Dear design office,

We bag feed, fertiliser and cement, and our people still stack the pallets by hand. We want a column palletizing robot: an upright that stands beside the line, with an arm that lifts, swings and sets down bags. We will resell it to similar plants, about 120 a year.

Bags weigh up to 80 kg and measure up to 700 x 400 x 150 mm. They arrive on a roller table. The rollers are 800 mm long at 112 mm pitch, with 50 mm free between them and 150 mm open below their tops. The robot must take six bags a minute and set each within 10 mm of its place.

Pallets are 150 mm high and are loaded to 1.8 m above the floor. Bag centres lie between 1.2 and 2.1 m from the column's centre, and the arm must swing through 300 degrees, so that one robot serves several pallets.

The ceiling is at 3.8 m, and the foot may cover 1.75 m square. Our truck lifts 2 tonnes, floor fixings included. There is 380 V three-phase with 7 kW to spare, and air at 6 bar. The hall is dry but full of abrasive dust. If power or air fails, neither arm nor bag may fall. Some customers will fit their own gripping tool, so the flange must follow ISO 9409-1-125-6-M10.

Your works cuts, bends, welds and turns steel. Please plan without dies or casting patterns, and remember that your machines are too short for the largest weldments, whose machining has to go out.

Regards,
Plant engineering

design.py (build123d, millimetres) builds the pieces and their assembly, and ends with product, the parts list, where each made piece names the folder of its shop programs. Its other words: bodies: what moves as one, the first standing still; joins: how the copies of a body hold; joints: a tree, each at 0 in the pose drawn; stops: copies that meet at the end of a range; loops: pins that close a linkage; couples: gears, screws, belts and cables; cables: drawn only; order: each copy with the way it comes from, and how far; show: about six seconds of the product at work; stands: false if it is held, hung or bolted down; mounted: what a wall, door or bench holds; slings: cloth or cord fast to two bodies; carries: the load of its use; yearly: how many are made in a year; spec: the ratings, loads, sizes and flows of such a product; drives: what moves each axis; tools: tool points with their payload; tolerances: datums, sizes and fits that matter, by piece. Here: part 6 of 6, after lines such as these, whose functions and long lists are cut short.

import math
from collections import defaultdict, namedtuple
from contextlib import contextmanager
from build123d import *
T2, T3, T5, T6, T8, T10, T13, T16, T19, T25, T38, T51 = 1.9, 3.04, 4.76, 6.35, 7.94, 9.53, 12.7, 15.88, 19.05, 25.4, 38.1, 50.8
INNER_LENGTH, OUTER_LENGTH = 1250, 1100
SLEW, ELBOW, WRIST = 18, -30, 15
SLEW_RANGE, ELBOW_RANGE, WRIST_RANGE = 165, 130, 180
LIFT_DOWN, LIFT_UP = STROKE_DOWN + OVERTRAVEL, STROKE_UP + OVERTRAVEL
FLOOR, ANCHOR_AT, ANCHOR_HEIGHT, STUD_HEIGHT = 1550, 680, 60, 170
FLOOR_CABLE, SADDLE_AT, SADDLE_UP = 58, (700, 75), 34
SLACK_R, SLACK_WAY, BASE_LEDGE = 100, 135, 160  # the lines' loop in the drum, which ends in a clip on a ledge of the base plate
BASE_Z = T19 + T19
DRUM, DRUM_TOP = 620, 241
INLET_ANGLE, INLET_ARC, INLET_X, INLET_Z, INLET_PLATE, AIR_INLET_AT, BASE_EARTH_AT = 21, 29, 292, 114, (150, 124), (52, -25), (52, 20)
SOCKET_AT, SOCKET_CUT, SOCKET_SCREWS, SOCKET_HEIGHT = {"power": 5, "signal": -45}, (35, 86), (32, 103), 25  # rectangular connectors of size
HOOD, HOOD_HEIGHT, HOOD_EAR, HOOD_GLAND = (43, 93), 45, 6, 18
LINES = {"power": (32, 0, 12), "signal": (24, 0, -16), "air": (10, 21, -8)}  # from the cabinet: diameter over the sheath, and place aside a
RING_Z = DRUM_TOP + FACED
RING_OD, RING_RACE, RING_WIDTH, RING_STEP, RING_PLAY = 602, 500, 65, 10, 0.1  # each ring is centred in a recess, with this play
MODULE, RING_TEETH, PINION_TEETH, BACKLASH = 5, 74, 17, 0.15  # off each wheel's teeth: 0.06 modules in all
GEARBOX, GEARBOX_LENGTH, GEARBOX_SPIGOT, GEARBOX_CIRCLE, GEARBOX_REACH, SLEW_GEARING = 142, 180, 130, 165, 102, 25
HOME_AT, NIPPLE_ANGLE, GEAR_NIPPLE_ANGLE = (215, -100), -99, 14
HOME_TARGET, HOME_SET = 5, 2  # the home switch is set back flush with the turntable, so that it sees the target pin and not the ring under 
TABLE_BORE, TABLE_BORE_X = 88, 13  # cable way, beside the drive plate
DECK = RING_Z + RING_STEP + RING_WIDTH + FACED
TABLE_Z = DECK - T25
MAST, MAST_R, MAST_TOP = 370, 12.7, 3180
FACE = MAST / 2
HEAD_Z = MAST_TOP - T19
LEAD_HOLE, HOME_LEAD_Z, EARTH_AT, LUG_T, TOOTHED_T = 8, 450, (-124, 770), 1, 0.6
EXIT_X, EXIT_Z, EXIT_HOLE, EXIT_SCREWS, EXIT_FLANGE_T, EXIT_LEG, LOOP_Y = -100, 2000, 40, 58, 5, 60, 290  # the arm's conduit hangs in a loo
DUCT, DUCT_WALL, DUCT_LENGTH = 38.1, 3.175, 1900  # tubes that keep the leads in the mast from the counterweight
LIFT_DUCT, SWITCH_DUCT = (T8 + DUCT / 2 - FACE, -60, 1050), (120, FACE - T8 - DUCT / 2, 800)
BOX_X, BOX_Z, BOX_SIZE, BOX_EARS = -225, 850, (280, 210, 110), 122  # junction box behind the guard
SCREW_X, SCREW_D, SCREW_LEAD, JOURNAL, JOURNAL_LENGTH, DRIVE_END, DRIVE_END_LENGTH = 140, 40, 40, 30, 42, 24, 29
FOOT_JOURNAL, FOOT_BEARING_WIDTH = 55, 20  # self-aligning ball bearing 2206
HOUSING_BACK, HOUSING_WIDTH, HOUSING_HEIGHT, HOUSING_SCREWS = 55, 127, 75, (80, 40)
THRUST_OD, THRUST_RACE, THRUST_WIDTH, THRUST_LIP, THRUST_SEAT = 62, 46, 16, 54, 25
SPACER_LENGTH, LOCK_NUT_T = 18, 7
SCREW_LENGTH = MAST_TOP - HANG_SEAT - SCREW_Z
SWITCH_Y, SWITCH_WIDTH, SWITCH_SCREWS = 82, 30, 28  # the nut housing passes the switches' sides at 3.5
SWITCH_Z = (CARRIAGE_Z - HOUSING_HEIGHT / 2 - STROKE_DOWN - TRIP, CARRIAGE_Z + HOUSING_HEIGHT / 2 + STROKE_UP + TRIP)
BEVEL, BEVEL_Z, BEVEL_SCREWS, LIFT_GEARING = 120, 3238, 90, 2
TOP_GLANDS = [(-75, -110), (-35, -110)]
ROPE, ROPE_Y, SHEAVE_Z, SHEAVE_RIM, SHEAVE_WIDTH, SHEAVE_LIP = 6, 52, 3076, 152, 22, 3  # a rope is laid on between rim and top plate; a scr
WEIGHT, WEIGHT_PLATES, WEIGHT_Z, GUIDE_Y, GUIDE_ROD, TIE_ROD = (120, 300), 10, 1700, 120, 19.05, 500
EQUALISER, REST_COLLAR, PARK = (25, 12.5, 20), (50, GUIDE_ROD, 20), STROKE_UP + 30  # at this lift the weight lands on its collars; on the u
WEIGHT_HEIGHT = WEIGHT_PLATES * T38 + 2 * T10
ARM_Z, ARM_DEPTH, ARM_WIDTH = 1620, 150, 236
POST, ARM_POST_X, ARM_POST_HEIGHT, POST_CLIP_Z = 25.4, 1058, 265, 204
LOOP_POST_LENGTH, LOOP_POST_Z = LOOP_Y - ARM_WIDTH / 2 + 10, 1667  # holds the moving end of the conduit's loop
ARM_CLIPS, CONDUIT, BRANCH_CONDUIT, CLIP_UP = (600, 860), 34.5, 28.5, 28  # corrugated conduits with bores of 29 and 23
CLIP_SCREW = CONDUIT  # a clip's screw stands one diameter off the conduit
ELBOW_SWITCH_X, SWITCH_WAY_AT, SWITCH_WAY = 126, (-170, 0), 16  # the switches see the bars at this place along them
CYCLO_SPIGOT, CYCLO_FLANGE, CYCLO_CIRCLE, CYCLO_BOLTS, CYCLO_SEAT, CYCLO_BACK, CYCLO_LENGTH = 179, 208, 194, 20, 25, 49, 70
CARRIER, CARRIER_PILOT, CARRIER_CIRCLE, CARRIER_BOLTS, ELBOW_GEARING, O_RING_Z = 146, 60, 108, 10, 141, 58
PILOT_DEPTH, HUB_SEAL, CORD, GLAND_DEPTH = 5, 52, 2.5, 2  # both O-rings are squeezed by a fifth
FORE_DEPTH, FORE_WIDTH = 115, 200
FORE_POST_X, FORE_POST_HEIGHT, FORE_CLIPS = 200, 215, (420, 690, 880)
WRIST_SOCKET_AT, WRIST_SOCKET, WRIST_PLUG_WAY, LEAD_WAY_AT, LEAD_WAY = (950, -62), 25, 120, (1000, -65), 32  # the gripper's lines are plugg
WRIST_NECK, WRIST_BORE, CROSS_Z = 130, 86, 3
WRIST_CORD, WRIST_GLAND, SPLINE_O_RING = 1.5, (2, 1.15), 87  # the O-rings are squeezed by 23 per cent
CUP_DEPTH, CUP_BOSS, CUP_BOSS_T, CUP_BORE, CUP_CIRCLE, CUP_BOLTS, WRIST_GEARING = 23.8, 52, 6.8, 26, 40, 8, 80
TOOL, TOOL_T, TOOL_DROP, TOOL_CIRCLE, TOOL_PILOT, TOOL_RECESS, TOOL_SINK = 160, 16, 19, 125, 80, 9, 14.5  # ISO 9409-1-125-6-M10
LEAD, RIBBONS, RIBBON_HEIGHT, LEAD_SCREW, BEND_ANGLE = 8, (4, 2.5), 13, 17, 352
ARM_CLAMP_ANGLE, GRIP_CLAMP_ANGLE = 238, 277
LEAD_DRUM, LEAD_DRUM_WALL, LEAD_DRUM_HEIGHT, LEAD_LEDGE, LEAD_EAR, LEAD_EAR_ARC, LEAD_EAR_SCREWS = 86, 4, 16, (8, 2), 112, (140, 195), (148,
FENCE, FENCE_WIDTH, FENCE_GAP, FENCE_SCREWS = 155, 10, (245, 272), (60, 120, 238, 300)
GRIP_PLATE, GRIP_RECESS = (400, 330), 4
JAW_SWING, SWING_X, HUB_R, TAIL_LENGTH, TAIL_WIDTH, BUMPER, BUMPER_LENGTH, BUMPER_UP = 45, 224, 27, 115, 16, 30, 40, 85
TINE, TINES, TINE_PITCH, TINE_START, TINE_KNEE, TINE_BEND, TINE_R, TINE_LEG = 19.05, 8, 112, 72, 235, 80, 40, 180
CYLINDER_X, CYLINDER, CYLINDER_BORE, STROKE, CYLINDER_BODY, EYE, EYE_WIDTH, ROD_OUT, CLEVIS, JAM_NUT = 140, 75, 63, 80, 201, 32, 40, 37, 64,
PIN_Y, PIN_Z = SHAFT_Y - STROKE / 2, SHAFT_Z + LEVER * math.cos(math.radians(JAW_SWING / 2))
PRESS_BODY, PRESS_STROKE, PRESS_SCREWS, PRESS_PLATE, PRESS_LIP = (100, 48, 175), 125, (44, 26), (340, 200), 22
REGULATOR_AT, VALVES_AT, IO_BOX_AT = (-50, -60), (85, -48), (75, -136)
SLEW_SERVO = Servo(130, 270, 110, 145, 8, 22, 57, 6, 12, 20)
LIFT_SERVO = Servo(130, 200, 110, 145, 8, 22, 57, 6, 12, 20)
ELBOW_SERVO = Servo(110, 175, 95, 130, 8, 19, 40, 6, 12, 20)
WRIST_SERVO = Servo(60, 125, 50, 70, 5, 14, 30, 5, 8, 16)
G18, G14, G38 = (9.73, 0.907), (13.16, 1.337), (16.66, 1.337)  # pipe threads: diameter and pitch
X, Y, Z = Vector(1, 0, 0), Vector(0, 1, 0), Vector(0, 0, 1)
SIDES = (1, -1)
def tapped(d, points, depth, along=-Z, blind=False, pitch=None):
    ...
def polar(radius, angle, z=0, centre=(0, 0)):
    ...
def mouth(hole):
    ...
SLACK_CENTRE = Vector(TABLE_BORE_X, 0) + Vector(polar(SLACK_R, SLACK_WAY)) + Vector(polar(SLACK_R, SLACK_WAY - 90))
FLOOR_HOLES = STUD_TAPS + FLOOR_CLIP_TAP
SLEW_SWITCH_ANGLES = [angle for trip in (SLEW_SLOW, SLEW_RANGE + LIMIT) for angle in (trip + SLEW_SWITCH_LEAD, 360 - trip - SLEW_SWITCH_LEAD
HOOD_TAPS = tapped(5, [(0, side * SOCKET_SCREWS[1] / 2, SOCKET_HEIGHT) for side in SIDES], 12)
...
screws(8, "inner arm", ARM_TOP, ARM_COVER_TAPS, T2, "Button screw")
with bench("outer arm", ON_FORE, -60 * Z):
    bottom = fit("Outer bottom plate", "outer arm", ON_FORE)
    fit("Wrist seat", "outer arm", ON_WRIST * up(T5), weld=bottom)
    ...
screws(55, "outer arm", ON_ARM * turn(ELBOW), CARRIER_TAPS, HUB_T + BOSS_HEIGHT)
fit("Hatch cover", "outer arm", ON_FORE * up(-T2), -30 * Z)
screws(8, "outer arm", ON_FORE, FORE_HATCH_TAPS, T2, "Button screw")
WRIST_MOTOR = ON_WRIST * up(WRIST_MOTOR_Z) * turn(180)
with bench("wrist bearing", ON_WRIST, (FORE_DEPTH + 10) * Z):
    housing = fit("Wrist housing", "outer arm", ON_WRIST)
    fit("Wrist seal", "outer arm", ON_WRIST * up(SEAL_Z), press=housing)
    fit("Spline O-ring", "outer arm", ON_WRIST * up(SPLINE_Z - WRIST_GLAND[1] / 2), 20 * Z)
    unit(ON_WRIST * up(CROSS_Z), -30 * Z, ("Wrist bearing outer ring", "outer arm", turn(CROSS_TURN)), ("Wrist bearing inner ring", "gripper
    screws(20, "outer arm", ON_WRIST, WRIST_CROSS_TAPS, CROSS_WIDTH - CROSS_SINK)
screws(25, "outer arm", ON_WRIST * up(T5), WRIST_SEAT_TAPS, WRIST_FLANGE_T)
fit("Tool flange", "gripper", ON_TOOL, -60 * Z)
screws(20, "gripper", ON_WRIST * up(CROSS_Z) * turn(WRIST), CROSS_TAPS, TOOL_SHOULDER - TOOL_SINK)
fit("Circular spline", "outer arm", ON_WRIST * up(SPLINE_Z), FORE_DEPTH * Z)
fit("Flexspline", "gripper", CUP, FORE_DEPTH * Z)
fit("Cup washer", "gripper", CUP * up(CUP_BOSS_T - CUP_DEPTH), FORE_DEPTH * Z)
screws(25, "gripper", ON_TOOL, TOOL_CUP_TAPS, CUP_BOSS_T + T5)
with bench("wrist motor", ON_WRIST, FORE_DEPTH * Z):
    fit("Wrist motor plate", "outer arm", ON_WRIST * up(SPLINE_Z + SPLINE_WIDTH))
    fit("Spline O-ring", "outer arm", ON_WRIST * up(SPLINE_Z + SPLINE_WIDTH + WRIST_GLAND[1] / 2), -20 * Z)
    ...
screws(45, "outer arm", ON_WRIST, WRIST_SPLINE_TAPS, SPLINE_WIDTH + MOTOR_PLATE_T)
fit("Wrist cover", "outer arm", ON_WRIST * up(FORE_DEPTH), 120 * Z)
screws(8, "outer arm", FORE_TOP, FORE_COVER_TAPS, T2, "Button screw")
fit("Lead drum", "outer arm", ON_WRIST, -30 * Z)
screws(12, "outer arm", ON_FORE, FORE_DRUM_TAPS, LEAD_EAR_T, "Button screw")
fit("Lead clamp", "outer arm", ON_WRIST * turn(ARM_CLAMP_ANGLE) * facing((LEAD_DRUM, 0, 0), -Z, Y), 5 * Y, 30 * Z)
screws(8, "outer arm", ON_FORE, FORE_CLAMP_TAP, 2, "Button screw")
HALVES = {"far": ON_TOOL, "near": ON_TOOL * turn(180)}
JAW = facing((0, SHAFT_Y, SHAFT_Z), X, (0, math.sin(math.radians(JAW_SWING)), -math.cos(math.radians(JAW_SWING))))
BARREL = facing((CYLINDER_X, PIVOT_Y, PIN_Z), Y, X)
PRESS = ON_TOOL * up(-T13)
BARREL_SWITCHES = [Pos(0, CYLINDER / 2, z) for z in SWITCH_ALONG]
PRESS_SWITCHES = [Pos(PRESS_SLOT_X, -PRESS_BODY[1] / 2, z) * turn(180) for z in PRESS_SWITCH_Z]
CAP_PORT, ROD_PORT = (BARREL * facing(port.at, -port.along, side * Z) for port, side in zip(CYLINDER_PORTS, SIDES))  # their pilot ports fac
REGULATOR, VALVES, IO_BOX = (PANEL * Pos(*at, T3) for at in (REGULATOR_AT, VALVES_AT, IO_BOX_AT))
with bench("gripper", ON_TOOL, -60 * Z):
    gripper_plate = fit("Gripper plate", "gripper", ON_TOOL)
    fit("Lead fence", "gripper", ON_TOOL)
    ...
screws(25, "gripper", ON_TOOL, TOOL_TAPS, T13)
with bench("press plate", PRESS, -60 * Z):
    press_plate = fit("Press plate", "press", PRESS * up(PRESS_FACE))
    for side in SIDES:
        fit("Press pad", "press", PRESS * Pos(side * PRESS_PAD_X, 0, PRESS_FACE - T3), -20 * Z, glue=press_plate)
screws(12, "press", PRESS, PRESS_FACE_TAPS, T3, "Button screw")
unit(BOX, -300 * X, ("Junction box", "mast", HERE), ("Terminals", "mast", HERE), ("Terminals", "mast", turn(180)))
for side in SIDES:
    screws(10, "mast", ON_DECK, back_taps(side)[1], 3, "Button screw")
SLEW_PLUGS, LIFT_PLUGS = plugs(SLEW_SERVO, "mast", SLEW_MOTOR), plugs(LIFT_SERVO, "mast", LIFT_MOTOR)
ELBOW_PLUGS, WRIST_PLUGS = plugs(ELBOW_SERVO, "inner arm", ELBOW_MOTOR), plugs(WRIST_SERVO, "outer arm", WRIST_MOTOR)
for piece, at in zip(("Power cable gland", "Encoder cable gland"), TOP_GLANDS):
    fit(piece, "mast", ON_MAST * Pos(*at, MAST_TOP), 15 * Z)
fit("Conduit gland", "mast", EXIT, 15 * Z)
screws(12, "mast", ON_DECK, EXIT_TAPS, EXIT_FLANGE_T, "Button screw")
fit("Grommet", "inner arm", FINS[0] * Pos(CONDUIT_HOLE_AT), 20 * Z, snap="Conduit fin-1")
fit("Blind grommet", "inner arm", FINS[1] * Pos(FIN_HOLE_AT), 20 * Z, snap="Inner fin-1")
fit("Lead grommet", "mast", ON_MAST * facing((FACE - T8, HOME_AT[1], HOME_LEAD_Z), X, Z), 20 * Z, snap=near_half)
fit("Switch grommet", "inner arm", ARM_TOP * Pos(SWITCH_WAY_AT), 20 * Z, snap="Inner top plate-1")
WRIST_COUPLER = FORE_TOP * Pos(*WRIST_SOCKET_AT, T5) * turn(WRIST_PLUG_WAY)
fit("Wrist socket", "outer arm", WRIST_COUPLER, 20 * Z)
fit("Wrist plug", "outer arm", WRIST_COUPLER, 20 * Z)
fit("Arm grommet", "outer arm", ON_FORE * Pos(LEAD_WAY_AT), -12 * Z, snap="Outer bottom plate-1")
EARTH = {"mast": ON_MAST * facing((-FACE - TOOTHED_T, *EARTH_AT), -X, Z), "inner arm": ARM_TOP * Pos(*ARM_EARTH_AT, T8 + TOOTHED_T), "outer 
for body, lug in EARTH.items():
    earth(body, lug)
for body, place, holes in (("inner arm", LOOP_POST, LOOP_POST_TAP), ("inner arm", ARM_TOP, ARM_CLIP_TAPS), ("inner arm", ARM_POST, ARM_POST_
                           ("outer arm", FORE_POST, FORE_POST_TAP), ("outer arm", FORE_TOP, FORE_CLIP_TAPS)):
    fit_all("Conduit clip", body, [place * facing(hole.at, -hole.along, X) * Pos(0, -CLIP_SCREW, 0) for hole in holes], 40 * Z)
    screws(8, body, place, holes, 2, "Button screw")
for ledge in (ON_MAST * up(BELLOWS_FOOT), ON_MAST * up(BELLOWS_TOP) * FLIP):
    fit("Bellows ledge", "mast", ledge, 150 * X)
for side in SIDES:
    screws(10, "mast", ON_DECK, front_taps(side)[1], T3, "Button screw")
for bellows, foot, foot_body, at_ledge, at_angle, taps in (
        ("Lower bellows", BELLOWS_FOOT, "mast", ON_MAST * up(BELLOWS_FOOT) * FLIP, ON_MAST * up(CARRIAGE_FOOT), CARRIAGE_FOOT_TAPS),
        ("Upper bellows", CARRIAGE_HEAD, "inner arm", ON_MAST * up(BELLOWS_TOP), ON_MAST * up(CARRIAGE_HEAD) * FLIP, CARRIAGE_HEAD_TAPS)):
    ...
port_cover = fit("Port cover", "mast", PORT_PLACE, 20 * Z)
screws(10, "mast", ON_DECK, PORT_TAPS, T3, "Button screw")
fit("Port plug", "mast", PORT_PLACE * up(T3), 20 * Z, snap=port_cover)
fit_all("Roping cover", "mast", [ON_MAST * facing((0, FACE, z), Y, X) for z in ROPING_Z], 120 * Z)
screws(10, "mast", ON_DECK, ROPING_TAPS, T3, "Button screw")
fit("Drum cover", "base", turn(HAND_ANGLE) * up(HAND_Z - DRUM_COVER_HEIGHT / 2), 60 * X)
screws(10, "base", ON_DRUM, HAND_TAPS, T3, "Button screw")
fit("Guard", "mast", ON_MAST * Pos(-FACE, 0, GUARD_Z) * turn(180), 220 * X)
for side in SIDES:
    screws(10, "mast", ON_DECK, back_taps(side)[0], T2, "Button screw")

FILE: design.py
# ---------------------------------------------------------------- the product

WHITE, YELLOW, BLACK, BARE = "#ececee paint", "#e8b40c paint", "black paint", "steel"
S235, DC01, C45, ALU = "mild steel S235", "steel DC01", "steel C45", "aluminium 6061-T6"


def made(material, finish, *names):
    return {name: {"folder": name.lower().replace(" ", "_"), "material": material, "finish": finish} for name in names}


def bought(name, material, finish, grams=None, threads=None):
    return {"bought": name, "material": material, "finish": finish, **({"grams": grams} if grams else {}), **({"threads": threads} if threads else {})}


def female(*lists):
    return [{"male": False, "d": h.d, "pitch": h.pitch, "from": list(h.at), "to": list(h.at + h.along * h.depth)} for holes in lists for h in holes]


def male(d, pitch, z0, z1):
    return [{"male": True, "d": d, "pitch": pitch, "from": [0, 0, z0], "to": [0, 0, z1]}]


def nut_thread(d, pitch, length):
    return female(tapped(d, [(0, 0, length)], length, pitch=pitch))


def servo_pieces(axis, spec, rating, grams, finish=BLACK):
    name, (power, signal) = f"AC servo motor, frame {spec.frame}, 380 V, {rating}, with absolute encoder and thermal protector", servo_sockets(spec)
    parts = {"housing": ("aluminium", finish, female(power)), "cover": ("aluminium", BLACK, female(signal)), "stator": ("steel", "copper", None),
             "rotor": ("steel", BARE, female(servo_end(spec))), "encoder": ("FR4", "green plastic", None), "brake": ("steel", "blackened steel", None)}
    return {f"{axis} motor {part}": bought(name, material, look, g, threads) for (part, (material, look, threads)), g in zip(parts.items(), grams)}


SLEWING = "four-point ball slewing ring 602 x 362 x 75, 74 ground inner teeth of module 5, preloaded and sealed, with a target pin"
PLANETARY = "planetary gearbox, frame 142, 25 to 1, 650 N m rated, 1170 N m peak"
BEVEL_UNIT = "spiral bevel gearbox, frame 120, 2 to 1, with output pilot and keyed shaft, 150 N m"
JAW_COUPLING = "backlash-free jaw coupling, size 24, keyed hubs, 60 N m rated, 120 N m peak, for 0.9 degrees and 0.1 mm"
WRIST_CONNECTOR = "keyed hybrid connector M23, 12 poles for 24 V and one air passage"
CYCLOIDAL = "cycloidal reducer, compact size 100, 141 to 1, 1000 N m rated, 2500 N m peak, main bearings for 2700 N m, 5400 in an emergency stop"
STRAIN_WAVE = "strain wave reducer, cup component set 32, 80 to 1, 118 N m"
CROSSED = "crossed roller bearing 55 x 120 x 15, sealed, with mounting holes"
BALL_SCREW = "ball screw 40 x 40 with flanged nut and grease hole, ends machined"
BLOCK = "ball guide block, size 35, long"
AIR_CYLINDER = "air cylinder ISO 15552, 63 x 80, with adjustable cushioning at both ends, rear eye and two reed switches 24 V"
GUIDED_CYLINDER = "guided air cylinder 32 x 125, with two reed switches 24 V"
POWER_CONNECTOR = "rectangular connector, size 16B, 32 poles and earth, 690 V 16 A, screened housing"
SIGNAL_CONNECTOR = "rectangular connector, size 16B, 72 poles, 250 V 10 A, screened housing"
TERMINAL_BOX = "steel terminal box 280 x 210 x 110, IP54, with screen glands, a row of 36 terminals for 800 V 24 A and a two-tier row of 72 for signals"
VALVE_BANK = "valve bank, two 5/2 double solenoid valves 24 V 2 W"
# Cap screws are class 12.9; every screw and nut but the earth screws gets medium thread locker, and the dowels, m6 in H7, retaining compound.
STANDARDS = {"Screw": "ISO4762", "Button screw": "ISO7380", "Sunk screw": "ISO10642", "Set screw": "ISO4026", "Nut": "ISO4032", "Washer": "ISO7089", "Dowel": "ISO2338", "Bolt": "ISO4017"}

PIECES = {
    "Floor plate": {"folder": "floor_plate", "material": S235, "finish": BARE, "threads": female(FLOOR_HOLES)},
    "Turntable": {"folder": "turntable", "material": S235, "finish": WHITE, "threads": female(TABLE_TAPS)},
    **made(S235, BARE, "Clamp strap", "Clamp heel"),
    **made(S235, WHITE, "Base plate", "Drum", "Ring seat", "Base rib", "Inlet plate", "Skirt", "Near mast half", "Far mast half", "Trough", "Cable duct", "Bearing shelf", "Gusset",
           "Rail pad", "Top lug", "Top plate", "Top knee", "Stop bridge", "Gearbox bracket", "Bracket rib", "Carriage", "Stop pin", "Stop arm", "Stop peg", "Stop rib"),
    **made(DC01, WHITE, "Port cover", "Roping cover", "Drum cover"),
    **made(S235, YELLOW, "Root flange", "Inner bottom plate", "Inner top plate", "Inner web", "Inner bulkhead", "Inner nose", "Inner fin", "Conduit fin", "Inner post", "Loop post",
           "Elbow seat", "Outer bottom plate", "Outer top plate", "Outer web", "Outer bulkhead", "Outer nose", "Outer fin", "Outer post", "Elbow striker", "Elbow stop", "Elbow boss", "Wrist seat"),
    **made(DC01, YELLOW, "Guard", "Elbow cover", "Wrist cover", "Hatch cover"),
    **made(DC01, BLACK, "End box", "Bellows ledge", "Bellows angle"),
    **made(S235, BLACK, "Weight plate", "Sight cover"),
    **made(S235, "blackened steel", "Nut housing", "Sheave hanger", "Drive plate", "Cup washer"),
    **made(C45, "zinc steel", "Jaw lever"),
    **made(C45, "blackened steel", "Pinion washer", "Bearing housing", "Thrust housing", "Lift lantern", "Bearing spacer", "Sheave axle", "Sheave", "Elbow adapter", "Elbow hub", "Tool flange", "Centring ring"),
    **made(C45, BARE, "Guide rod", "Jaw shaft"),
    **made("alloy steel 42CrMo4", BARE, "Slew pinion"),
    **made("acetal (POM)", "white plastic", "Guide plate", "Lead fence"),
    **made("PA12", "black plastic", "Lead drum"),
    **made(ALU, "black anodised aluminium", "Bellows frame"),
    **made(ALU, "aluminium", "Wrist housing", "Wrist motor plate", "Gripper plate", "End plate", "End stop arm", "End stop face", "Swing arm", "Cylinder fork"),
    **made(ALU, "#55585c aluminium", "Tine bar"),
    **made("aluminium 6063-T6", "aluminium", "Beam"),
    **made("aluminium 5052-H32", "aluminium", "Press plate"),
    **made("aluminium 5052-H32", BLACK, "Valve panel"),
    **made("stainless steel 304", "stainless steel", "Tine"),
    **{name: {"bought": f"{STANDARDS[name.rpartition(' ')[0]]} {name.rpartition(' ')[2]}"} for name in AT if name.rpartition(" ")[0] in STANDARDS and name[-1].isdigit()},
    "Anchor stud": {"bought": f"ROD M16x{ANCHOR_HEIGHT}"},
    "Base stud": {"bought": f"ROD M20x{STUD_HEIGHT}"},
    "Tie rod": {"bought": f"ROD M12x{TIE_ROD}"},
    "Rod nut": {"bought": "ISO4035 M16x1.5"},
    "Switch nut": {"bought": "ISO4035 M12x1"},
    "Elbow O-ring": {"bought": f"ORING {CYCLO_SPIGOT - 2 * CORD:g}x{CORD}"},
    "Spline O-ring": {"bought": f"ORING {SPLINE_O_RING}x{WRIST_CORD}"},
    "Motor O-ring": {"bought": f"ORING {WRIST_SERVO.spigot}x{WRIST_CORD}"},
    "Hub O-ring": {"bought": f"ORING {HUB_SEAL}x{CORD}"},
    "Sheave bearing inner ring": {"bought": "BEARING 6204"},
    "Sheave bearing outer ring": {"bought": "BEARING 6204"},
    "Slewing inner ring": bought(SLEWING, "steel", "blackened steel"),
    "Slewing outer ring": bought(SLEWING, "steel", "blackened steel", None, female(RING_TAPS, NIPPLE_TAP)),
    "Slewing seal": bought(SLEWING, "rubber NBR", "black rubber"),
    "Grease nipple": bought("grease nipple DIN 71412 A, M8x1", "steel", "zinc steel", None, male(8, 1, 0, -5.5)),
    "Block nipple": bought("grease nipple DIN 71412 A, M6x0.75", "steel", "zinc steel", None, male(6, 0.75, 0, -5.5)),
    "Nipple extension": bought("extension for a grease nipple, M8x1, 95 long", "steel", "zinc steel", None, male(8, 1, 0, -7) + female(EXTENSION_TAP)),
    "Access plug": bought("screw plug DIN908 M24x1.5, steel, hexagon socket 12", "steel", "zinc steel", None, male(24, 1.5, 0, -14)),
    "Drain plug": bought("screw plug DIN908 M10x1, steel, hexagon socket 5, with sealing coat", "steel", "zinc steel", None, male(10, 1, 0, -8)),
    "Stop sleeve": bought("polyurethane stop sleeve 76 x 41.3 x 50, 200 J in 10 mm", "rubber", "black rubber"),
    "Slew gearbox case": bought(PLANETARY, "steel", BLACK, 11500, female(GEARBOX_FEET, GEARBOX_TAPS)),
    "Slew gearbox output": bought(PLANETARY, "steel", BARE, 5200, female(GEARBOX_END)),
    "Slew gearbox input": bought(PLANETARY, "steel", BARE, 1100),
    "Pinion bearing inner ring": bought("cylindrical roller bearing NU1012, 60 x 95 x 18", "steel", BARE, 135),
    "Pinion bearing outer ring": bought("cylindrical roller bearing NU1012, 60 x 95 x 18", "steel", BARE, 340),
    **servo_pieces("Slew", SLEW_SERVO, "2.3 kW, 15 N m at 1500 rpm, spring brake 24 V 16 N m", (3300, 450, 7200, 3700, 25, 1100)),
    **servo_pieces("Lift", LIFT_SERVO, "3.1 kW, 15 N m at 2000 rpm, spring brake 24 V 20 N m", (2600, 350, 6100, 3000, 25, 1100)),
    **servo_pieces("Elbow", ELBOW_SERVO, "1.5 kW, 4.8 N m at 3000 rpm, spring brake 24 V 8 N m", (1550, 220, 3200, 1650, 18, 700)),
    **servo_pieces("Wrist", WRIST_SERVO, "0.4 kW, 1.27 N m at 3000 rpm", (260, 50, 650, 400, 6), "aluminium"),
    "Plug M20": bought("keyed motor power plug, 630 V 28 A", "PA6", "black plastic", None, male(20, 1, 0, -4)),
    "Plug M16": bought("keyed motor power plug, 630 V 9 A", "PA6", "black plastic", None, male(16, 1, 0, -4)),
    "Plug M12": bought("keyed encoder plug M12, 8 poles, screened, 30 V", "PA6", "black plastic", None, male(12, 1, 0, -4)),
    "Rail": bought("profile rail, size 35, 2400 long", "steel", BARE),
    "Guide block": bought(BLOCK, "steel", "#3c3e42 steel", None, female(BLOCK_TAPS)),
    "Block seals": bought(BLOCK, "PA6", "#1f9a68 plastic", None, female(BLOCK_NIPPLE_TAP)),
    "Ball screw": bought(BALL_SCREW, "steel", BARE, None, male(30, 1.5, -FOOT_JOURNAL, 18 - FOOT_JOURNAL) + male(30, 1.5, SCREW_LENGTH + JOURNAL_LENGTH, SCREW_LENGTH + 2 * THRUST_WIDTH - 1)),
    "Ball nut": bought(BALL_SCREW, "steel", BARE),
    "Screw bearing inner ring": bought("angular contact ball bearing 7206, 30 x 62 x 16, sealed", "steel", BARE, 85),
    "Screw bearing outer ring": bought("angular contact ball bearing 7206, 30 x 62 x 16, sealed", "steel", BARE, 125),
    "Foot bearing inner ring": bought("self-aligning ball bearing 2206, 30 x 62 x 20, sealed", "steel", BARE, 105),
    "Foot bearing outer ring": bought("self-aligning ball bearing 2206, 30 x 62 x 20, sealed", "steel", BARE, 155),
    "Lock nut": bought("slotted lock nut M30x1.5 with locking ring", "steel", BARE, None, nut_thread(30, 1.5, LOCK_NUT_T)),
    "Buffer": bought("polyurethane buffer 50 x 40 with stud M10, 130 J in 12 mm", "rubber", "black rubber"),
    "Buffer stud": bought("polyurethane buffer 50 x 40 with stud M10, 130 J in 12 mm", "steel", "zinc steel", None, male(10, 1.5, 0, -16)),
    "Bevel gearbox case": bought(BEVEL_UNIT, "cast iron", WHITE, 6500, female(*BEVEL_TAPS, BEVEL_FOOT_TAPS)),
    "Bevel gearbox lantern": bought(BEVEL_UNIT, "aluminium", "aluminium", 1300, female(LANTERN_TAPS)),
    "Bevel gearbox output": bought(BEVEL_UNIT, "steel", BARE, 1800),
    "Bevel gearbox input": bought(BEVEL_UNIT, "steel", BARE, 1300),
    "Coupling hub": bought(JAW_COUPLING, "steel", BARE),
    "Coupling spider": bought(JAW_COUPLING, "rubber", "#c0201a rubber"),
    "Rope stud": bought("swaged rope stud M10 for 6 mm wire rope", "stainless steel", "stainless steel", None, male(10, 1.5, 0, -16)),
    "Rope socket": bought("swaged rope socket M12 for 6 mm wire rope", "stainless steel", "stainless steel", None, nut_thread(12, 1.75, 24)),
    "Equaliser": bought("hollow polyurethane spring 25 x 12.5 x 20, 250 N a mm", "rubber", "black rubber"),
    "Rest collar": bought("clamp collar 19.05 x 50 x 20, slit, with its screw", "steel", "blackened steel"),
    "Sheave circlip": bought("internal circlip DIN 472, 47 x 1.75", "spring steel", "blackened steel"),
    "Axle circlip": bought("external circlip DIN 471, 20 x 1.2", "spring steel", "blackened steel"),
    "Lower bellows": bought("pleated way cover, coated fabric, 45 pleats, 113 to 2160 long", "fabric", "black fabric", 1830),
    "Upper bellows": bought("pleated way cover, coated fabric, 45 pleats, 113 to 2160 long", "fabric", "black fabric", 1830),
    "Port plug": bought("domed hole plug 64", "LDPE", "#dcdcde plastic"),
    "Elbow reducer case": bought(CYCLOIDAL, "steel", "blackened steel", 5200),
    "Elbow reducer carrier": bought(CYCLOIDAL, "steel", BARE, 7600, female(CARRIER_TAPS)),
    "Elbow reducer input gear": bought(CYCLOIDAL, "steel", BARE, 210),
    "Elbow reducer seal": bought(CYCLOIDAL, "rubber NBR", "black rubber"),
    "Elbow pad": bought("polyurethane buffer pad 80 x 35 x 12, 55 J in 10 mm", "rubber", "#c89a2c rubber"),
    "Elbow switch": bought("inductive proximity switch M12, flush, range 4, 24 V", "brass", "nickel", 30, male(12, 1, 30, -T25 - 2)),
    "Slew switch": bought("inductive proximity switch, block 40 x 30 x 18, top sensing, range 8, 24 V", "PA6", "black plastic"),
    "Circular spline": bought(STRAIN_WAVE, "steel", BARE, 445),
    "Flexspline": bought(STRAIN_WAVE, "steel", BARE, 178),
    "Wave generator": bought(STRAIN_WAVE, "steel", BARE, 267),
    "Wrist seal": bought("rotary shaft seal 55 x 72 x 7, type A, nbr", "rubber NBR", "black rubber"),
    "Wrist bearing outer ring": bought(CROSSED, "steel", BARE, 631),
    "Wrist bearing inner ring": bought(CROSSED, "steel", BARE, 369, female(CROSS_TAPS)),
    "Pillow block": bought("pillow block bearing UCP205", "cast iron", "#2c2e31 paint", 600),
    "Pillow block insert": bought("pillow block bearing UCP205", "steel", BARE, 150, female(INSERT_TAP)),
    "Heavy washer": bought("heavy washer DIN 7349, 10.5 x 25 x 4", "steel", "zinc steel"),
    "Key": bought("parallel key DIN 6885 A, 8 x 7 x 25", "steel", BARE),
    "Lever key": bought("parallel key DIN 6885 A, 8 x 7 x 36", "steel", BARE),
    "Bumper": bought("polyurethane stop sleeve 30 x 11.6 x 40", "rubber", "black rubber"),
    "Bumper screw": bought("shoulder screw ISO 7379, 12 x 40, M10", "steel", "blackened steel", None, male(10, 1.5, 0, -16)),
    "Cylinder barrel": bought(AIR_CYLINDER, "aluminium", "aluminium", 1750, female(CYLINDER_PORTS)),
    "Cylinder rod": bought(AIR_CYLINDER, "steel", "chrome", 750, male(16, 1.5, ROD_SHOULDER, ROD_SHOULDER + 32)),
    "Cylinder switch": bought(AIR_CYLINDER, "PA6", "black plastic"),
    "Rod clevis": bought("rod clevis ISO 8140, M16x1.5", "steel", "zinc steel", None, nut_thread(16, 1.5, CLEVIS - 32)),
    "Clevis pin": bought("clevis pin 16 x 36 with groove", "steel", "zinc steel"),
    "Clevis circlip": bought("external circlip DIN 471, 16 x 1", "spring steel", "blackened steel"),
    "Pivot screw": bought("shoulder screw ISO 7379, 16 x 60, M12", "steel", "blackened steel", None, male(12, 1.75, 0, -18)),

    "Press cylinder": bought(GUIDED_CYLINDER, "aluminium", "aluminium", 1500, female(PRESS_TAPS, PRESS_PORTS)),
    "Press slide": bought(GUIDED_CYLINDER, "steel", BARE, 1250, female(PRESS_FACE_TAPS)),
    "Press switch": bought(GUIDED_CYLINDER, "PA6", "black plastic"),
    "Press pad": bought("ribbed rubber pad 130 x 190 x 5, self-adhesive", "rubber", "black rubber"),
    "Check valve": bought("pilot-operated check valve G3/8 for 6 mm tube, with meter-out flow control and vent button", "brass", "nickel", 70, male(*G38, 0, -7)),
    "Air fitting G3/8": bought("one-way flow control fitting G3/8, meter-out, with push-in branch for 6 and 4 mm tube", "brass", "nickel", None, male(*G38, 0, -7)),
    "Air inlet": bought("push-in bulkhead fitting G3/8 for 10 mm tube", "brass", "nickel", None, male(*G38, 0, -7)),
    "Air fitting G1/8": bought("one-way flow control fitting G1/8, meter-out, push-in for 6 mm tube", "brass", "nickel", None, male(*G18, 0, -7)),
    "Regulator": bought("air pressure regulator, relieving, with return flow, 0.5 to 8.5 bar", "aluminium", BLACK, 200, female(unit_taps(REGULATOR_SCREWS), GAUGE_TAP)),
    "Gauge case": bought("pressure gauge 10 bar with rubber guard, G1/4 at the back", "ABS", "black plastic", None, male(*G14, 0, -11)),
    "Gauge dial": bought("pressure gauge 10 bar with rubber guard, G1/4 at the back", "aluminium", "white paint"),
    "Valve manifold": bought(VALVE_BANK, "aluminium", "aluminium", 380, female(unit_taps(VALVE_SCREWS))),
    "Valve": bought(VALVE_BANK, "aluminium", BLACK, 230),
    "Valve knob": bought(VALVE_BANK, "ABS", "#c0201a plastic"),
    "Gripper box": bought("junction box for 24 V, 120 x 80 x 35, IP65, with two glands", "ABS", "#9a9c9e plastic", None, female(unit_taps(IO_BOX_SCREWS))),
    "Box gland": bought("junction box for 24 V, 120 x 80 x 35, IP65, with two glands", "PA6", "black plastic"),
    "Junction box": bought(TERMINAL_BOX, "steel", "#b4b7ba paint", 3000),
    "Terminals": bought(TERMINAL_BOX, "PA6", "grey plastic", 350),
    "Home switch": bought("inductive proximity switch M12, flush, range 4, 24 V", "brass", "nickel", 30, male(12, 1, 30, -T25 - 2)),
    "Limit switch": bought("inductive proximity switch, block 40 x 30 x 18, side sensing, range 8, 24 V", "PA6", "black plastic"),
    "Base socket": bought(f"socket of a {POWER_CONNECTOR}", "aluminium", BLACK, 220, female(HOOD_TAPS)),
    "Base plug": bought(f"plug of a {POWER_CONNECTOR}", "aluminium", BLACK, 330),
    "Signal socket": bought(f"socket of a {SIGNAL_CONNECTOR}", "aluminium", BLACK, 220, female(HOOD_TAPS)),
    "Signal plug": bought(f"plug of a {SIGNAL_CONNECTOR}", "aluminium", BLACK, 330),
    "Power cable gland": bought("cable gland M20x1.5 for 14 mm cable", "PA6", "black plastic", None, male(20, 1.5, 0, -10)),
    "Encoder cable gland": bought("cable gland M20x1.5 for 8 mm cable", "PA6", "black plastic", None, male(20, 1.5, 0, -10)),
    "Conduit gland": bought("flanged elbow gland for 34.5 conduit", "PA6", "black plastic"),
    "Table grommet": bought("grommet for an 88 hole in 25 mm plate", "rubber", "black rubber"),
    "Grommet": bought("grommet for a 42 hole in 8 mm plate", "rubber", "black rubber"),
    "Blind grommet": bought("blind grommet for a 32 hole in 8 mm plate", "rubber", "black rubber"),
    "Lead grommet": bought("grommet for an 8 hole in 8 mm plate", "rubber", "black rubber"),
    "Switch grommet": bought("grommet for a 16 hole in 8 mm plate", "rubber", "black rubber"),
    "Wrist socket": bought(f"socket of a {WRIST_CONNECTOR}", "brass", "nickel", 60, male(WRIST_SOCKET, 1.5, 0, -12) + male(WRIST_PLUG_THREAD, 1, 14, 4)),
    "Wrist plug": bought(f"angled plug of a {WRIST_CONNECTOR}", "PA6", "black plastic", None, female(tapped(WRIST_PLUG_THREAD, [(0, 0, 4)], 11, Z, pitch=1))),
    "Arm grommet": bought("grommet for a 32 hole in 5 mm plate", "rubber", "black rubber"),
    "Panel grommet": bought("collared grommet for a 16 hole in 3 mm sheet", "rubber", "black rubber"),
    "Toothed washer": bought("toothed lock washer DIN 6797 A, 5.3", "spring steel", "zinc steel"),
    "Earth lug": bought("ring terminal M5 for 4 mm2", "copper", "tin"),
    "Conduit clip": bought("conduit clip 34.5", "PA6", "black plastic"),
    "Lead clamp": bought("clamp for flat cables", "PA6", "black plastic"),
    "Floor cable clip": bought("hinged cable clip 58", "steel", "zinc steel"),
}


def joint(name, on, place, way=Z, kind="hinge", moves=None, reach=None):
    return {"name": name, "type": kind, "on": on, "moves": moves or name, "at": point(place), "axis": heading(place, way), **({"range": list(reach)} if reach else {})}


def about(limit, drawn):
    return (-limit - drawn, limit - drawn)


def geared(follower, driver, ratio, first, second, **how):
    return {"follows": follower, "drive": driver, "ratio": ratio, "between": [first, second], **how}


def drive(name, motor, rated, peak, speed, **more):
    return {"joint": name, "by": [f"{motor} motor stator-1", f"{motor} motor rotor-1"], "rated": rated, "peak": peak, "speed": speed, **more}


def on(body, place, *points):
    """Points of a cable's way; a pair gives a point and the way that the cable heads there."""
    pairs = [p if len(p) == 2 else (p, None) for p in points]
    return [[body, point(place, at), heading(place, Vector(way).normalized()) if way is not None else None] for at, way in pairs]


def into(body, tail):
    return on(body, tail, ((0, 0, 0), -Z))


def cable(d, *stretches, finish="black rubber"):
    route = [stop for stretch in stretches for stop in stretch]
    for k, stop in enumerate(route):
        before, here, after = (Vector(route[min(max(i, 0), len(route) - 1)][1]) for i in (k - 1, k, k + 1))
        legs = [leg.normalized() for leg in (here - before, after - here) if leg.length]
        stop[2] = stop[2] or [round(v, 4) for v in sum(legs, Vector()).normalized()]
    return {"d": d, "finish": finish, "through": route}


def from_box(name, *points):
    (x, y, d), way, z = (BOX_TOP[name], 1, BOX_Z + BOX_SIZE[2]) if name in BOX_TOP else (BOX_BOTTOM[name], -1, BOX_Z)
    return d, on("mast", ON_MAST, ((x, y, z), way * Z), ((x, y, z + way * 16), way * Z), *points)


def inlet(line, outside):
    """Where a line meets its connector, outside the drum or inside it."""
    if line == "air":
        return AIR_INLET * up(FITTING if outside else -7)
    return SOCKETS[line] * up(SOCKET_HEIGHT + HOOD_HEIGHT + HOOD_GLAND if outside else -T10 - 8)


def from_cabinet(line):
    d, aside, high = LINES[line]
    y, z = SADDLE_AT[1] + aside, T19 + SADDLE_UP + high
    return cable(d, on("base", inlet(line, True), ((0, 0, 0), Z)), on("base", HERE, (535, 140 + aside, 86 + high), ((SADDLE_AT[0], y, z), X), ((FLOOR / 2, y, z), X)))


def to_base(line, *points):
    """From the junction box down through the slewing ring and in a loop to a clip on the base. The lines are made for torsion, and the slew's twist spreads over these 1.1 m."""
    _, aside, high = LINES[line]
    x, y, _ = Vector(TABLE_BORE_X, 0) + Vector(polar(high, SLACK_WAY)) + Vector(polar(aside, SLACK_WAY + 90))
    z = BASE_Z + SADDLE_UP + high
    return cable(*from_box(line, *points, ((x, y, DECK + 10), -Z), ((x, y, TABLE_Z - 10), -Z)),
                 on("base", turn(INLET_ANGLE), ((x, y, z + SLACK_R - high + 15), -Z), *[(polar(SLACK_R + aside, a + 90, z, tuple(SLACK_CENTRE)), polar(1, a)) for a in (SLACK_WAY - 10, SLACK_WAY / 2, 0)]),
                 on("base", inlet(line, False), ((0, 0, 0), Z)))


def slew_switch_lead(k):
    """Under the ring's seat to the stop rib, down beside it, and along the foot of the drum's wall to the signal socket."""
    angle, r, drop, z = SLEW_SWITCH_ANGLES[k], DRUM / 2 - T19 - 8, 184, BASE_Z + 12 + 4 * k
    way, top = math.copysign(1, drop - angle), DRUM_TOP - 9
    along = [(polar(r, a, top), polar(way, a + 90)) for a in ((angle + drop) / 2, drop - 4 * way) if abs(drop - angle) > 12]
    return cable(4, on("base", SLEW_SWITCHES[k], ((SWITCH_SCREWS / 2 + 6, 0, 9), X)),
                 on("base", HERE, *along, (polar(r, drop, top - 22), -Z), (polar(r, drop, z + 25), -Z), *[(polar(r, a, z), polar(1, a + 90)) for a in range(190, 360, 33)], polar(r - 28, 5, z + 14)),
                 on("base", inlet("signal", False), ((0, 4 * k - 32, 0), Z)))


def elbow_switch_lead(k):
    x, y, _ = polar(3, 90 * k + 45, 0, SWITCH_WAY_AT)
    return cable(3, on("inner arm", ON_MAST, (BRANCH_END, BRANCH_WAY)), on("inner arm", ON_ARM, ((x, y, ARM_DEPTH + 20), -Z), ((x, y, ARM_DEPTH - T8 - 4), -Z)), into("inner arm", ELBOW_SWITCHES[k] * up(40)))


def to_gripper(layer, *points, finish="black rubber"):
    """From the wrist's socket through the outer arm, then from the arm's clamp through the rolling bend to the gripper's; layer 0 lies against drum and fence."""
    off, z, aside = sum(RIBBONS[:layer]) + RIBBONS[layer] / 2, TOOL_DROP - 1 - RIBBON_HEIGHT / 2, 5 - 10 * layer
    inner, outer = LEAD_DRUM + off, FENCE - off
    apex = Vector(polar((inner + outer) / 2, BEND_ANGLE, z)) + Vector(polar((outer - inner) / 2, BEND_ANGLE + 90))
    return cable(RIBBONS[layer], on("outer arm", WRIST_COUPLER, ((aside, 0, -12), -Z)), on("outer arm", ON_FORE, ((LEAD_WAY_AT[0], LEAD_WAY_AT[1] + aside, 2), (0.8, -0.1, -1))),
                 on("outer arm", ON_WRIST, *[(polar(inner, a, z - TOOL_DROP), polar(1, a + 90)) for a in range(ARM_CLAMP_ANGLE, BEND_ANGLE, 36)]),
                 on("gripper", ON_TOOL, (polar(inner, BEND_ANGLE, z), polar(1, BEND_ANGLE + 90)), (tuple(apex), polar(1, BEND_ANGLE)),
                    *[(polar(outer, a, z), polar(1, a - 90)) for a in (BEND_ANGLE, (BEND_ANGLE + GRIP_CLAMP_ANGLE) / 2, GRIP_CLAMP_ANGLE)], *points), finish=finish)


def air_tube(outlet, body, tail, *points):
    x, z = (a + b for a, b in zip(VALVES_AT, outlet))
    return cable(6, on("gripper", ON_TOOL, ((x, -GRIP_PLATE[1] / 2 - T3, z), Y), ((x, 10 - GRIP_PLATE[1] / 2, z), Y), *points), into(body, tail), finish="black plastic")


def switch_lead(k, body, switch, end, *points):
    """From the gripper's box, as the kth of six, to one end of a reed switch."""
    x, y, _ = polar(3.5, 60 * k)
    z, way = end * SWITCH_LENGTH, 1 - 2 * end
    return cable(3, on("gripper", IO_BOX, ((x, y, 12), -Z), ((x, y, -8), -Z)), on("gripper", ON_TOOL, *points), on(body, switch, ((0, 8, z - 15 * way), way * Z), ((0, 0, z), way * Z)))


CONDUIT_END, ARM_CONDUIT_Z = FORE_CLIPS[-1] + 20, ARM_Z + ARM_DEPTH + CLIP_UP
CONDUIT_MOUTH = ((CONDUIT_END, 0, FORE_DEPTH + CLIP_UP), X)
BRANCH, BRANCH_END, BRANCH_WAY, LUG_TAIL = (INNER_LENGTH - 25, 0, 1950), (1115, 0, 1868), (-1, 0, -0.9), ((22, 0, 3), -X)
LOOP_R, LOOP_LOW = (FIN_X - EXIT_X) / 2, 1040  # the loop is long enough for the whole lift
FAR_PORTS, NEAR_PORTS = ([half * CAP_PORT * up(CHECK_VALVE), half * ROD_PORT * up(FITTING)] for half in HALVES.values())
FAR_SWITCHES, NEAR_SWITCHES = ([half * BARREL * switch for switch in BARREL_SWITCHES] for half in HALVES.values())
PRESS_AIR = [PRESS * mouth(port) * up(FITTING) for port in PRESS_PORTS]
SLEW_RATIO = -RING_TEETH / PINION_TEETH

product = {
    "name": "Column palletizing robot",
    "yearly": 120,
    "pieces": PIECES,
    "bodies": dict(BODIES),
    "joins": JOINS,
    "tolerances": {"together": [["Carriage", "Root flange"], ["Top plate", "Top lug"]]},  # each pair is aligned and screwed up, and then its dowel holes are reamed through both
    "joints": [
        joint("slew", "base", up(RING_Z + RING_WIDTH / 2), moves="mast", reach=about(SLEW_RANGE, SLEW)),
        joint("slew pinion", "mast", SLEW_GEARBOX),
        joint("slew rotor", "mast", SLEW_MOTOR),
        joint("lift", "mast", CARRIAGE, Y, "slide", "inner arm", (-LIFT_DOWN, LIFT_UP)),
        joint("ball screw", "mast", SCREW),
        joint("lift rotor", "mast", LIFT_MOTOR),
        joint("counterweight", "mast", ON_MAST * up(WEIGHT_Z), kind="slide", reach=(-PARK, LIFT_DOWN)),
        *[joint(name, "mast", HANG * Pos(0, side * ROPE_Y, 0), -Y) for side, name in zip(SIDES, ("far sheave", "near sheave"))],
        joint("elbow", "inner arm", ON_ARM, moves="outer arm", reach=about(ELBOW_RANGE, ELBOW)),
        joint("elbow rotor", "inner arm", ELBOW_MOTOR),
        joint("wrist", "outer arm", ON_WRIST * up(CROSS_Z), moves="gripper", reach=about(WRIST_RANGE, WRIST)),
        joint("wrist rotor", "outer arm", WRIST_MOTOR),
        *[joint(f"{name} jaw", "gripper", half * JAW, -Z, reach=(0, JAW_SWING)) for name, half in HALVES.items()],
        *[joint(f"{name} barrel", "gripper", half * BARREL, X, reach=(0, 1.5)) for name, half in HALVES.items()],
        *[joint(f"{name} rod", f"{name} barrel", half * BARREL * up(CYLINDER_FRONT), kind="slide", reach=(0, STROKE)) for name, half in HALVES.items()],
        joint("press", "gripper", PRESS * up(PRESS_FACE), -Z, "slide", reach=(0, PRESS_STROKE)),
    ],
    "loops": [{"between": [f"{name} rod", f"{name} jaw"], "at": point(half, (CYLINDER_X, PIN_Y, PIN_Z)), "axis": heading(half, X)} for name, half in HALVES.items()],

    "couples": [
        geared("slew pinion", "slew", SLEW_RATIO, "Slew pinion-1", "Slewing inner ring-1"),
        geared("slew rotor", "slew pinion", SLEW_GEARING, "Slew gearbox input-1", "Slew gearbox output-1", unit=True),
        geared("ball screw", "lift", -360 / SCREW_LEAD, "Ball screw-1", "Ball nut-1", unit=True),
        geared("lift rotor", "ball screw", LIFT_GEARING, "Bevel gearbox input-1", "Bevel gearbox output-1", unit=True),
        {"follows": "counterweight", "drive": "lift", "ratio": -1, "cable": True},
        geared("elbow rotor", "elbow", ELBOW_GEARING, "Elbow reducer input gear-1", "Elbow reducer carrier-1", unit=True),
        geared("wrist rotor", "wrist", -WRIST_GEARING, "Wave generator-1", "Flexspline-1", unit=True),
    ],
    "stops": [{"joint": "lift", "at": -LIFT_DOWN, "between": ["Nut housing-1", "Buffer-1"]}, {"joint": "lift", "at": LIFT_UP, "between": ["Nut housing-1", "Buffer-2"]}],
    # Rated figures are the motors' through their gearing, less losses, and the cylinders' at 6 bar; the jaw cylinders pull with 1680 N.
    # The drives limit the lift to 4 m/s2, which the elbow's main bearings carry with the rated bag
    "drives": [
        drive("slew", "Slew", 1450, 2900, 82, brake=True),
        drive("lift", "Lift", 4000, 10000, 660, brake=True),
        drive("elbow", "Elbow", 540, 1620, 127, brake=True),
        drive("wrist", "Wrist", 76, 228, 225),
        *[{"joint": f"{name} rod", "by": [f"Cylinder barrel-{k}", f"Cylinder rod-{k}"], "rated": 1870, "peak": 1870, "speed": 270} for k, name in enumerate(HALVES, 1)],
        {"joint": "press", "by": ["Press cylinder-1", "Press slide-1"], "rated": 483, "peak": 483, "speed": 300},
    ],
    "tools": [{"on": "Tool flange-1", "at": point(ON_TOOL), "payload_kg": 80}],
    "slings": [["Lower bellows-1", "mast", "inner arm"], ["Upper bellows-1", "mast", "inner arm"]],
    # Electrics. The cabinet, which is left out, holds the PLC, the drives, the safety relay, the supplies and the air unit. Three lines come from it to the drum and go on to
    # the terminals behind the guard: "power" holds screened motor cables of 14, 14, 11 and 9 mm, which pack to 29, "signal" encoder cables of 8, 8, 7 and 7 and a control cable of 8,
    # which pack to 20.5; the air tube only passes through.
    #   380 V three-phase, 7 kW, through a 16 A breaker and two contactors, feeds four servo drives; each reads its motor's thermal protector:
    #     drive 1, 6 A, limited to 12 A peak: slew motor by "slew power" (2.5 mm2), its encoder by "slew encoder"
    #     drive 2, 8 A and 24 A peak: lift motor by "lift power" (2.5 mm2), its encoder by "lift encoder"
    #     drive 3, 4 A and 12 A peak: elbow motor and encoder by the arm's conduit and its branch (1 mm2)
    #     drive 4, 1.2 A and 3.6 A peak: wrist motor and encoder by the arm's conduit (0.75 mm2)
    #   Stop button, category 1: the drives brake to rest; after 1 s the safety relay takes their torque away, opens the contactors and lets the three brakes close.
    #     If power fails the brakes close at once (slew 1740 N m, elbow 1130 N m), and each drive shorts its motor through its dynamic brake, which also stops the wrist
    #   24 V, 5 A, from the cabinet's supply:
    #     slew, lift and elbow brakes, 0.9, 0.9 and 0.6 A: the brake outputs of drives 1 to 3, by a pair in each motor's cable
    #     two limit switches, 10 mA each: drive 2's overtravel inputs, by "low switch" and "high switch"; home switch, 10 mA: PLC input, by "home"
    #     four switches each on slew and elbow, 10 mA each: safety inputs, by the signal socket and by the arm's conduit. The outer two of an axis stop it as the stop button does;
    #       so do the inner two if the axis passes them, or runs on behind them, faster than its buffers allow: from full speed the slew needs 21 degrees of the 28 that are left, the elbow 17 of 23
    #     four valve coils, 0.1 A each: PLC outputs, and six reed switches, one at each end of each cylinder, 10 mA each: PLC inputs, by the arm's conduit and the gripper's box
    #   5 V, 0.2 A, from each drive: its encoder
    #   Protective earth: a core of "power" and of each motor cable; the base, the mast and both arms each have a lug on a screw of its own
    #   Air, 6 bar, from the air unit, whose pressure switch is a PLC input and whose dump valve the stop button opens: "air", the arm's conduit, the regulator and the valve bank;
    #     one valve works both jaws, the other the press. If air fails or a tube is pulled, the check valve on each cylinder keeps its jaw shut; its button frees a jam
    #   The arm's conduit holds lines of 11, 9, 8, 8, 7, 7, 4 and 4 mm and four of 3, which fill 59 per cent of its bore
    "cables": [
        *[from_cabinet(line) for line in LINES],
        to_base("power", (-165, 88, 680), (-75, 78, 525)),
        to_base("signal", (-180, -88, 690), (-75, -72, 515)),
        to_base("air", (-135, -92, 700), (-70, -96, 570), (-20, -62, 470)),
        *[lead(k) for lead in (slew_switch_lead, elbow_switch_lead) for k in range(4)],
        cable(4, on("base", inlet("power", False), ((0, -20, 0), -Z), (18, -24, -28), (44, -15, -12)), on("base", BASE_EARTH, LUG_TAIL), finish="#9ab520 plastic"),
        cable(*from_box("earth"), on("mast", EARTH["mast"], LUG_TAIL), finish="#9ab520 plastic"),
        cable(4, on("inner arm", ON_MAST, (BRANCH_END, BRANCH_WAY), (1108, 22, 1830), (1112, 46, 1795)), on("inner arm", EARTH["inner arm"], LUG_TAIL)),
        cable(4, on("outer arm", ON_FORE, CONDUIT_MOUTH), on("outer arm", EARTH["outer arm"], LUG_TAIL)),
        cable(*from_box("slew power", (-300, 14, 770)), into("mast", SLEW_PLUGS[0])),
        cable(*from_box("slew encoder"), into("mast", SLEW_PLUGS[1])),
        cable(*from_box("lift power", *[((LIFT_DUCT[0], LIFT_DUCT[1] - 6, LIFT_DUCT[2] + z), Z) for z in (0, DUCT_LENGTH)], ((*TOP_GLANDS[0], HEAD_Z - 20), Z), ((*TOP_GLANDS[0], MAST_TOP + 40), Z),
                        (-88, -98, 3370), (-106, -52, 3442)), into("mast", LIFT_PLUGS[0])),
        cable(*from_box("lift encoder", *[((LIFT_DUCT[0], LIFT_DUCT[1] + 8, LIFT_DUCT[2] + z), Z) for z in (0, DUCT_LENGTH)], (-90, -70, 3050), ((*TOP_GLANDS[1], HEAD_Z - 20), Z),
                        ((*TOP_GLANDS[1], MAST_TOP + 40), Z), (-85, -125, 3320), (-140, -80, 3405), (-168, -28, 3418)), into("mast", LIFT_PLUGS[1]), finish="#7d9a3c plastic"),
        # The switches' leads cross the mast on the turntable, below the counterweight's reach
        cable(*from_box("low switch", (-115, 135, 700), (-110, 150, 430), ((-60, 150, DECK + 10), X), ((60, 150, DECK + 10), X), ((125, 120, 470), Z), ((130, SWITCH_Y + 8, SWITCH_Z[0] - 60), Z),
                        ((FACE - 15, SWITCH_Y, SWITCH_Z[0]), X), ((FACE, SWITCH_Y, SWITCH_Z[0]), X))),
        cable(*from_box("high switch", (-130, 143, 700), (-120, 158, 430), ((-60, 158, DECK + 10), X), ((60, 158, DECK + 10), X), *[((*SWITCH_DUCT[:2], z), Z) for z in (470, SWITCH_DUCT[2] + DUCT_LENGTH)],
                        (130, 115, SWITCH_Z[1] - 5), ((FACE - 15, SWITCH_Y, SWITCH_Z[1]), X), ((FACE, SWITCH_Y, SWITCH_Z[1]), X))),
        cable(*from_box("home", (-115, -135, 640), ((-40, -160, 470), X), ((FACE - 25, HOME_AT[1], HOME_LEAD_Z), X), ((FACE + 5, HOME_AT[1], HOME_LEAD_Z), X)), into("mast", HOME * up(HOME_SET + 40))),
        cable(*from_box("arm", ((EXIT_X - 5, 68, EXIT_Z - 110), Z), ((EXIT_X, FACE - T8, EXIT_Z), Y), ((EXIT_X, FACE + 20, EXIT_Z), Y))),
        cable(CONDUIT, on("mast", ON_MAST, ((EXIT_X, LOOP_Y, EXIT_Z - 30), -Z), ((EXIT_X, LOOP_Y, EXIT_Z - EXIT_LEG - 10), -Z)),
              on("inner arm", ON_MAST, ((EXIT_X + LOOP_R, LOOP_Y, LOOP_LOW), X), ((FIN_X, LOOP_Y, LOOP_LOW + LOOP_R), Z), ((FIN_X, LOOP_Y, LOOP_POST_Z + 10), Z), ((FIN_X, ARM_WIDTH / 2 - 5, FIN_Z), -Y),
                 ((FIN_X, ARM_WIDTH / 2 - 18, FIN_Z), -Y), ((FIN_X + 105, 0, ARM_CONDUIT_Z), X), *[((x, 0, ARM_CONDUIT_Z), X) for x in ARM_CLIPS], (968, 0, 1865), (996, 0, 1955),
                 ((ARM_POST_X, 0, ARM_Z + ARM_DEPTH + POST_CLIP_Z + CLIP_SCREW), X), BRANCH),
              on("outer arm", ON_FORE, ((FORE_POST_X, -CLIP_SCREW, FORE_DEPTH + FORE_POST_HEIGHT + CLIP_UP), X), (260, -22, 285), (320, -8, 185),
                 *[((x, 0, FORE_DEPTH + CLIP_UP), X) for x in FORE_CLIPS], CONDUIT_MOUTH)),
        cable(BRANCH_CONDUIT, on("inner arm", ON_MAST, (BRANCH, (-1, 0, -0.9)), (BRANCH_END, BRANCH_WAY))),
        cable(11, on("inner arm", ON_MAST, (BRANCH_END, BRANCH_WAY), (1103, 0, 1838)), into("inner arm", ELBOW_PLUGS[0])),
        cable(7, on("inner arm", ON_MAST, (BRANCH_END, BRANCH_WAY), (1108, -22, 1846), (1135, -20, 1855)), into("inner arm", ELBOW_PLUGS[1])),
        *[cable(d, on("outer arm", ON_FORE, CONDUIT_MOUTH, (CONDUIT_END + 70, y, FORE_DEPTH + CLIP_UP + z)), into("outer arm", tail))
          for d, y, z, tail in zip((9, 7), (-5, 6), (2, 16), WRIST_PLUGS)],
        *[cable(LEAD, on("outer arm", ON_FORE, CONDUIT_MOUTH), on("outer arm", WRIST_COUPLER * Pos(WRIST_PLUG_TAIL), ((0, 0, side * LEAD / 2), -X))) for side in SIDES],
        to_gripper(0, (-55, -160, 8), (-112, -182, -15), ((REGULATOR_AT[0] - 32, -GRIP_PLATE[1] / 2 - T3 - 20, REGULATOR_AT[1]), X), finish="black plastic"),
        to_gripper(1, ((-42, -172, 12), -Y), ((-20, -198, 4), (1, -0.1, -0.5)), ((-3, -200, -30), -Z), ((-3, -200, -110), -Z), (12, -190, -212),
                   ((IO_BOX_AT[0] + IO_GLANDS[0], -GRIP_PLATE[1] / 2 - T3 - 20, IO_BOX_AT[1] - 58), Z)),
        cable(7, on("gripper", IO_BOX, ((IO_GLANDS[1], -58, 20), -Y), ((52, -80, 20), X), ((74, -55, 20), Y), (72, 25, 24)), on("gripper", VALVES, ((62, -24, 38), Y))),
        switch_lead(0, "far barrel", FAR_SWITCHES[0], 0, (112, -135, -110)),
        switch_lead(1, "far barrel", FAR_SWITCHES[1], 0, (102, -135, -110), (126, -50, -108)),
        switch_lead(2, "near barrel", NEAR_SWITCHES[0], 1, (45, -138, -108), (-105, -90, -108), (-128, -30, -108)),
        switch_lead(3, "near barrel", NEAR_SWITCHES[1], 1, (40, -142, -110), (-115, -98, -110)),
        switch_lead(4, "gripper", PRESS * PRESS_SWITCHES[0], 0, (62, -135, -110), (30, -60, -104)),
        switch_lead(5, "gripper", PRESS * PRESS_SWITCHES[1], 1, (68, -135, -110), (32, -62, -108)),
        cable(8, on("gripper", REGULATOR, ((32, 0, 20), X)), on("gripper", VALVES, ((-80, -8, 12), X)), finish="#c0201a plastic"),
        air_tube(VALVE_OUTLETS[3], "far barrel", FAR_PORTS[0], (46, -118, -58)),
        air_tube(VALVE_OUTLETS[4], "far barrel", FAR_PORTS[1], (64, -80, -32), (58, 35, -50)),
        air_tube(VALVE_OUTLETS[5], "near barrel", NEAR_PORTS[0], (45, -122, -82), (-50, -60, -88), (-60, 30, -80), (-45, 68, -62)),
        air_tube(VALVE_OUTLETS[1], "near barrel", NEAR_PORTS[1], (-15, -95, -58)),
        air_tube(VALVE_OUTLETS[0], "gripper", PRESS_AIR[0], (10, -100, -34)),
        air_tube(VALVE_OUTLETS[2], "gripper", PRESS_AIR[1], (30, -105, -48), (6, -72, -125)),
        *[cable(4, on(f"{name} barrel", half * CAP_PORT, (PILOT_PORT, X)), on(f"{name} barrel", half * ROD_PORT, (PILOT_PORT, -X)), finish="black plastic") for name, half in HALVES.items()],
        *[cable(ROPE, on("inner arm", NUT_HOUSING, ((0, side * ROPE_Y, HOUSING_HEIGHT + TERMINAL_LENGTH), Z)),
                on("mast", HANG * Pos(0, side * ROPE_Y, 0) * UPRIGHT, *[(polar(SCREW_X / 2, a), polar(1, a + 90)) for a in range(0, 181, 45)]),
                on("counterweight", rod, ((0, 0, WEIGHT_HEIGHT + TERMINAL_LENGTH), -Z)), finish="steel") for side, rod in zip(SIDES, TIE_RODS)],
    ],
    "order": STEPS[0],
    "show": [
        {"move": {"lift": -190, "wrist": -10}, "seconds": 0.6},
        {"move": {"far rod": STROKE, "near rod": STROKE}, "seconds": 0.5},
        {"move": {"press": 65}, "seconds": 0.3},
        {"move": {"lift": 600, "slew": -85, "elbow": 85, "wrist": -90}, "seconds": 1.9},
        {"move": {"lift": 440}, "seconds": 0.6},
        {"move": {"far rod": 0, "near rod": 0, "press": 0}, "seconds": 0.5},
        {"move": {"lift": 600}, "seconds": 0.5},
        {"move": {"lift": 0, "slew": 0, "elbow": 0, "wrist": 0}, "seconds": 1.9},
    ],
    "carries": [{"on": [f"Tine-{k + 1}" for k in range(2 * TINES)], "newtons": 800}],
    "stands": False,
    "mounted": ["Floor plate-1", *anchors],
    "spec": {"grams": 1500000, "volts": 380, "watts": 7000},
}
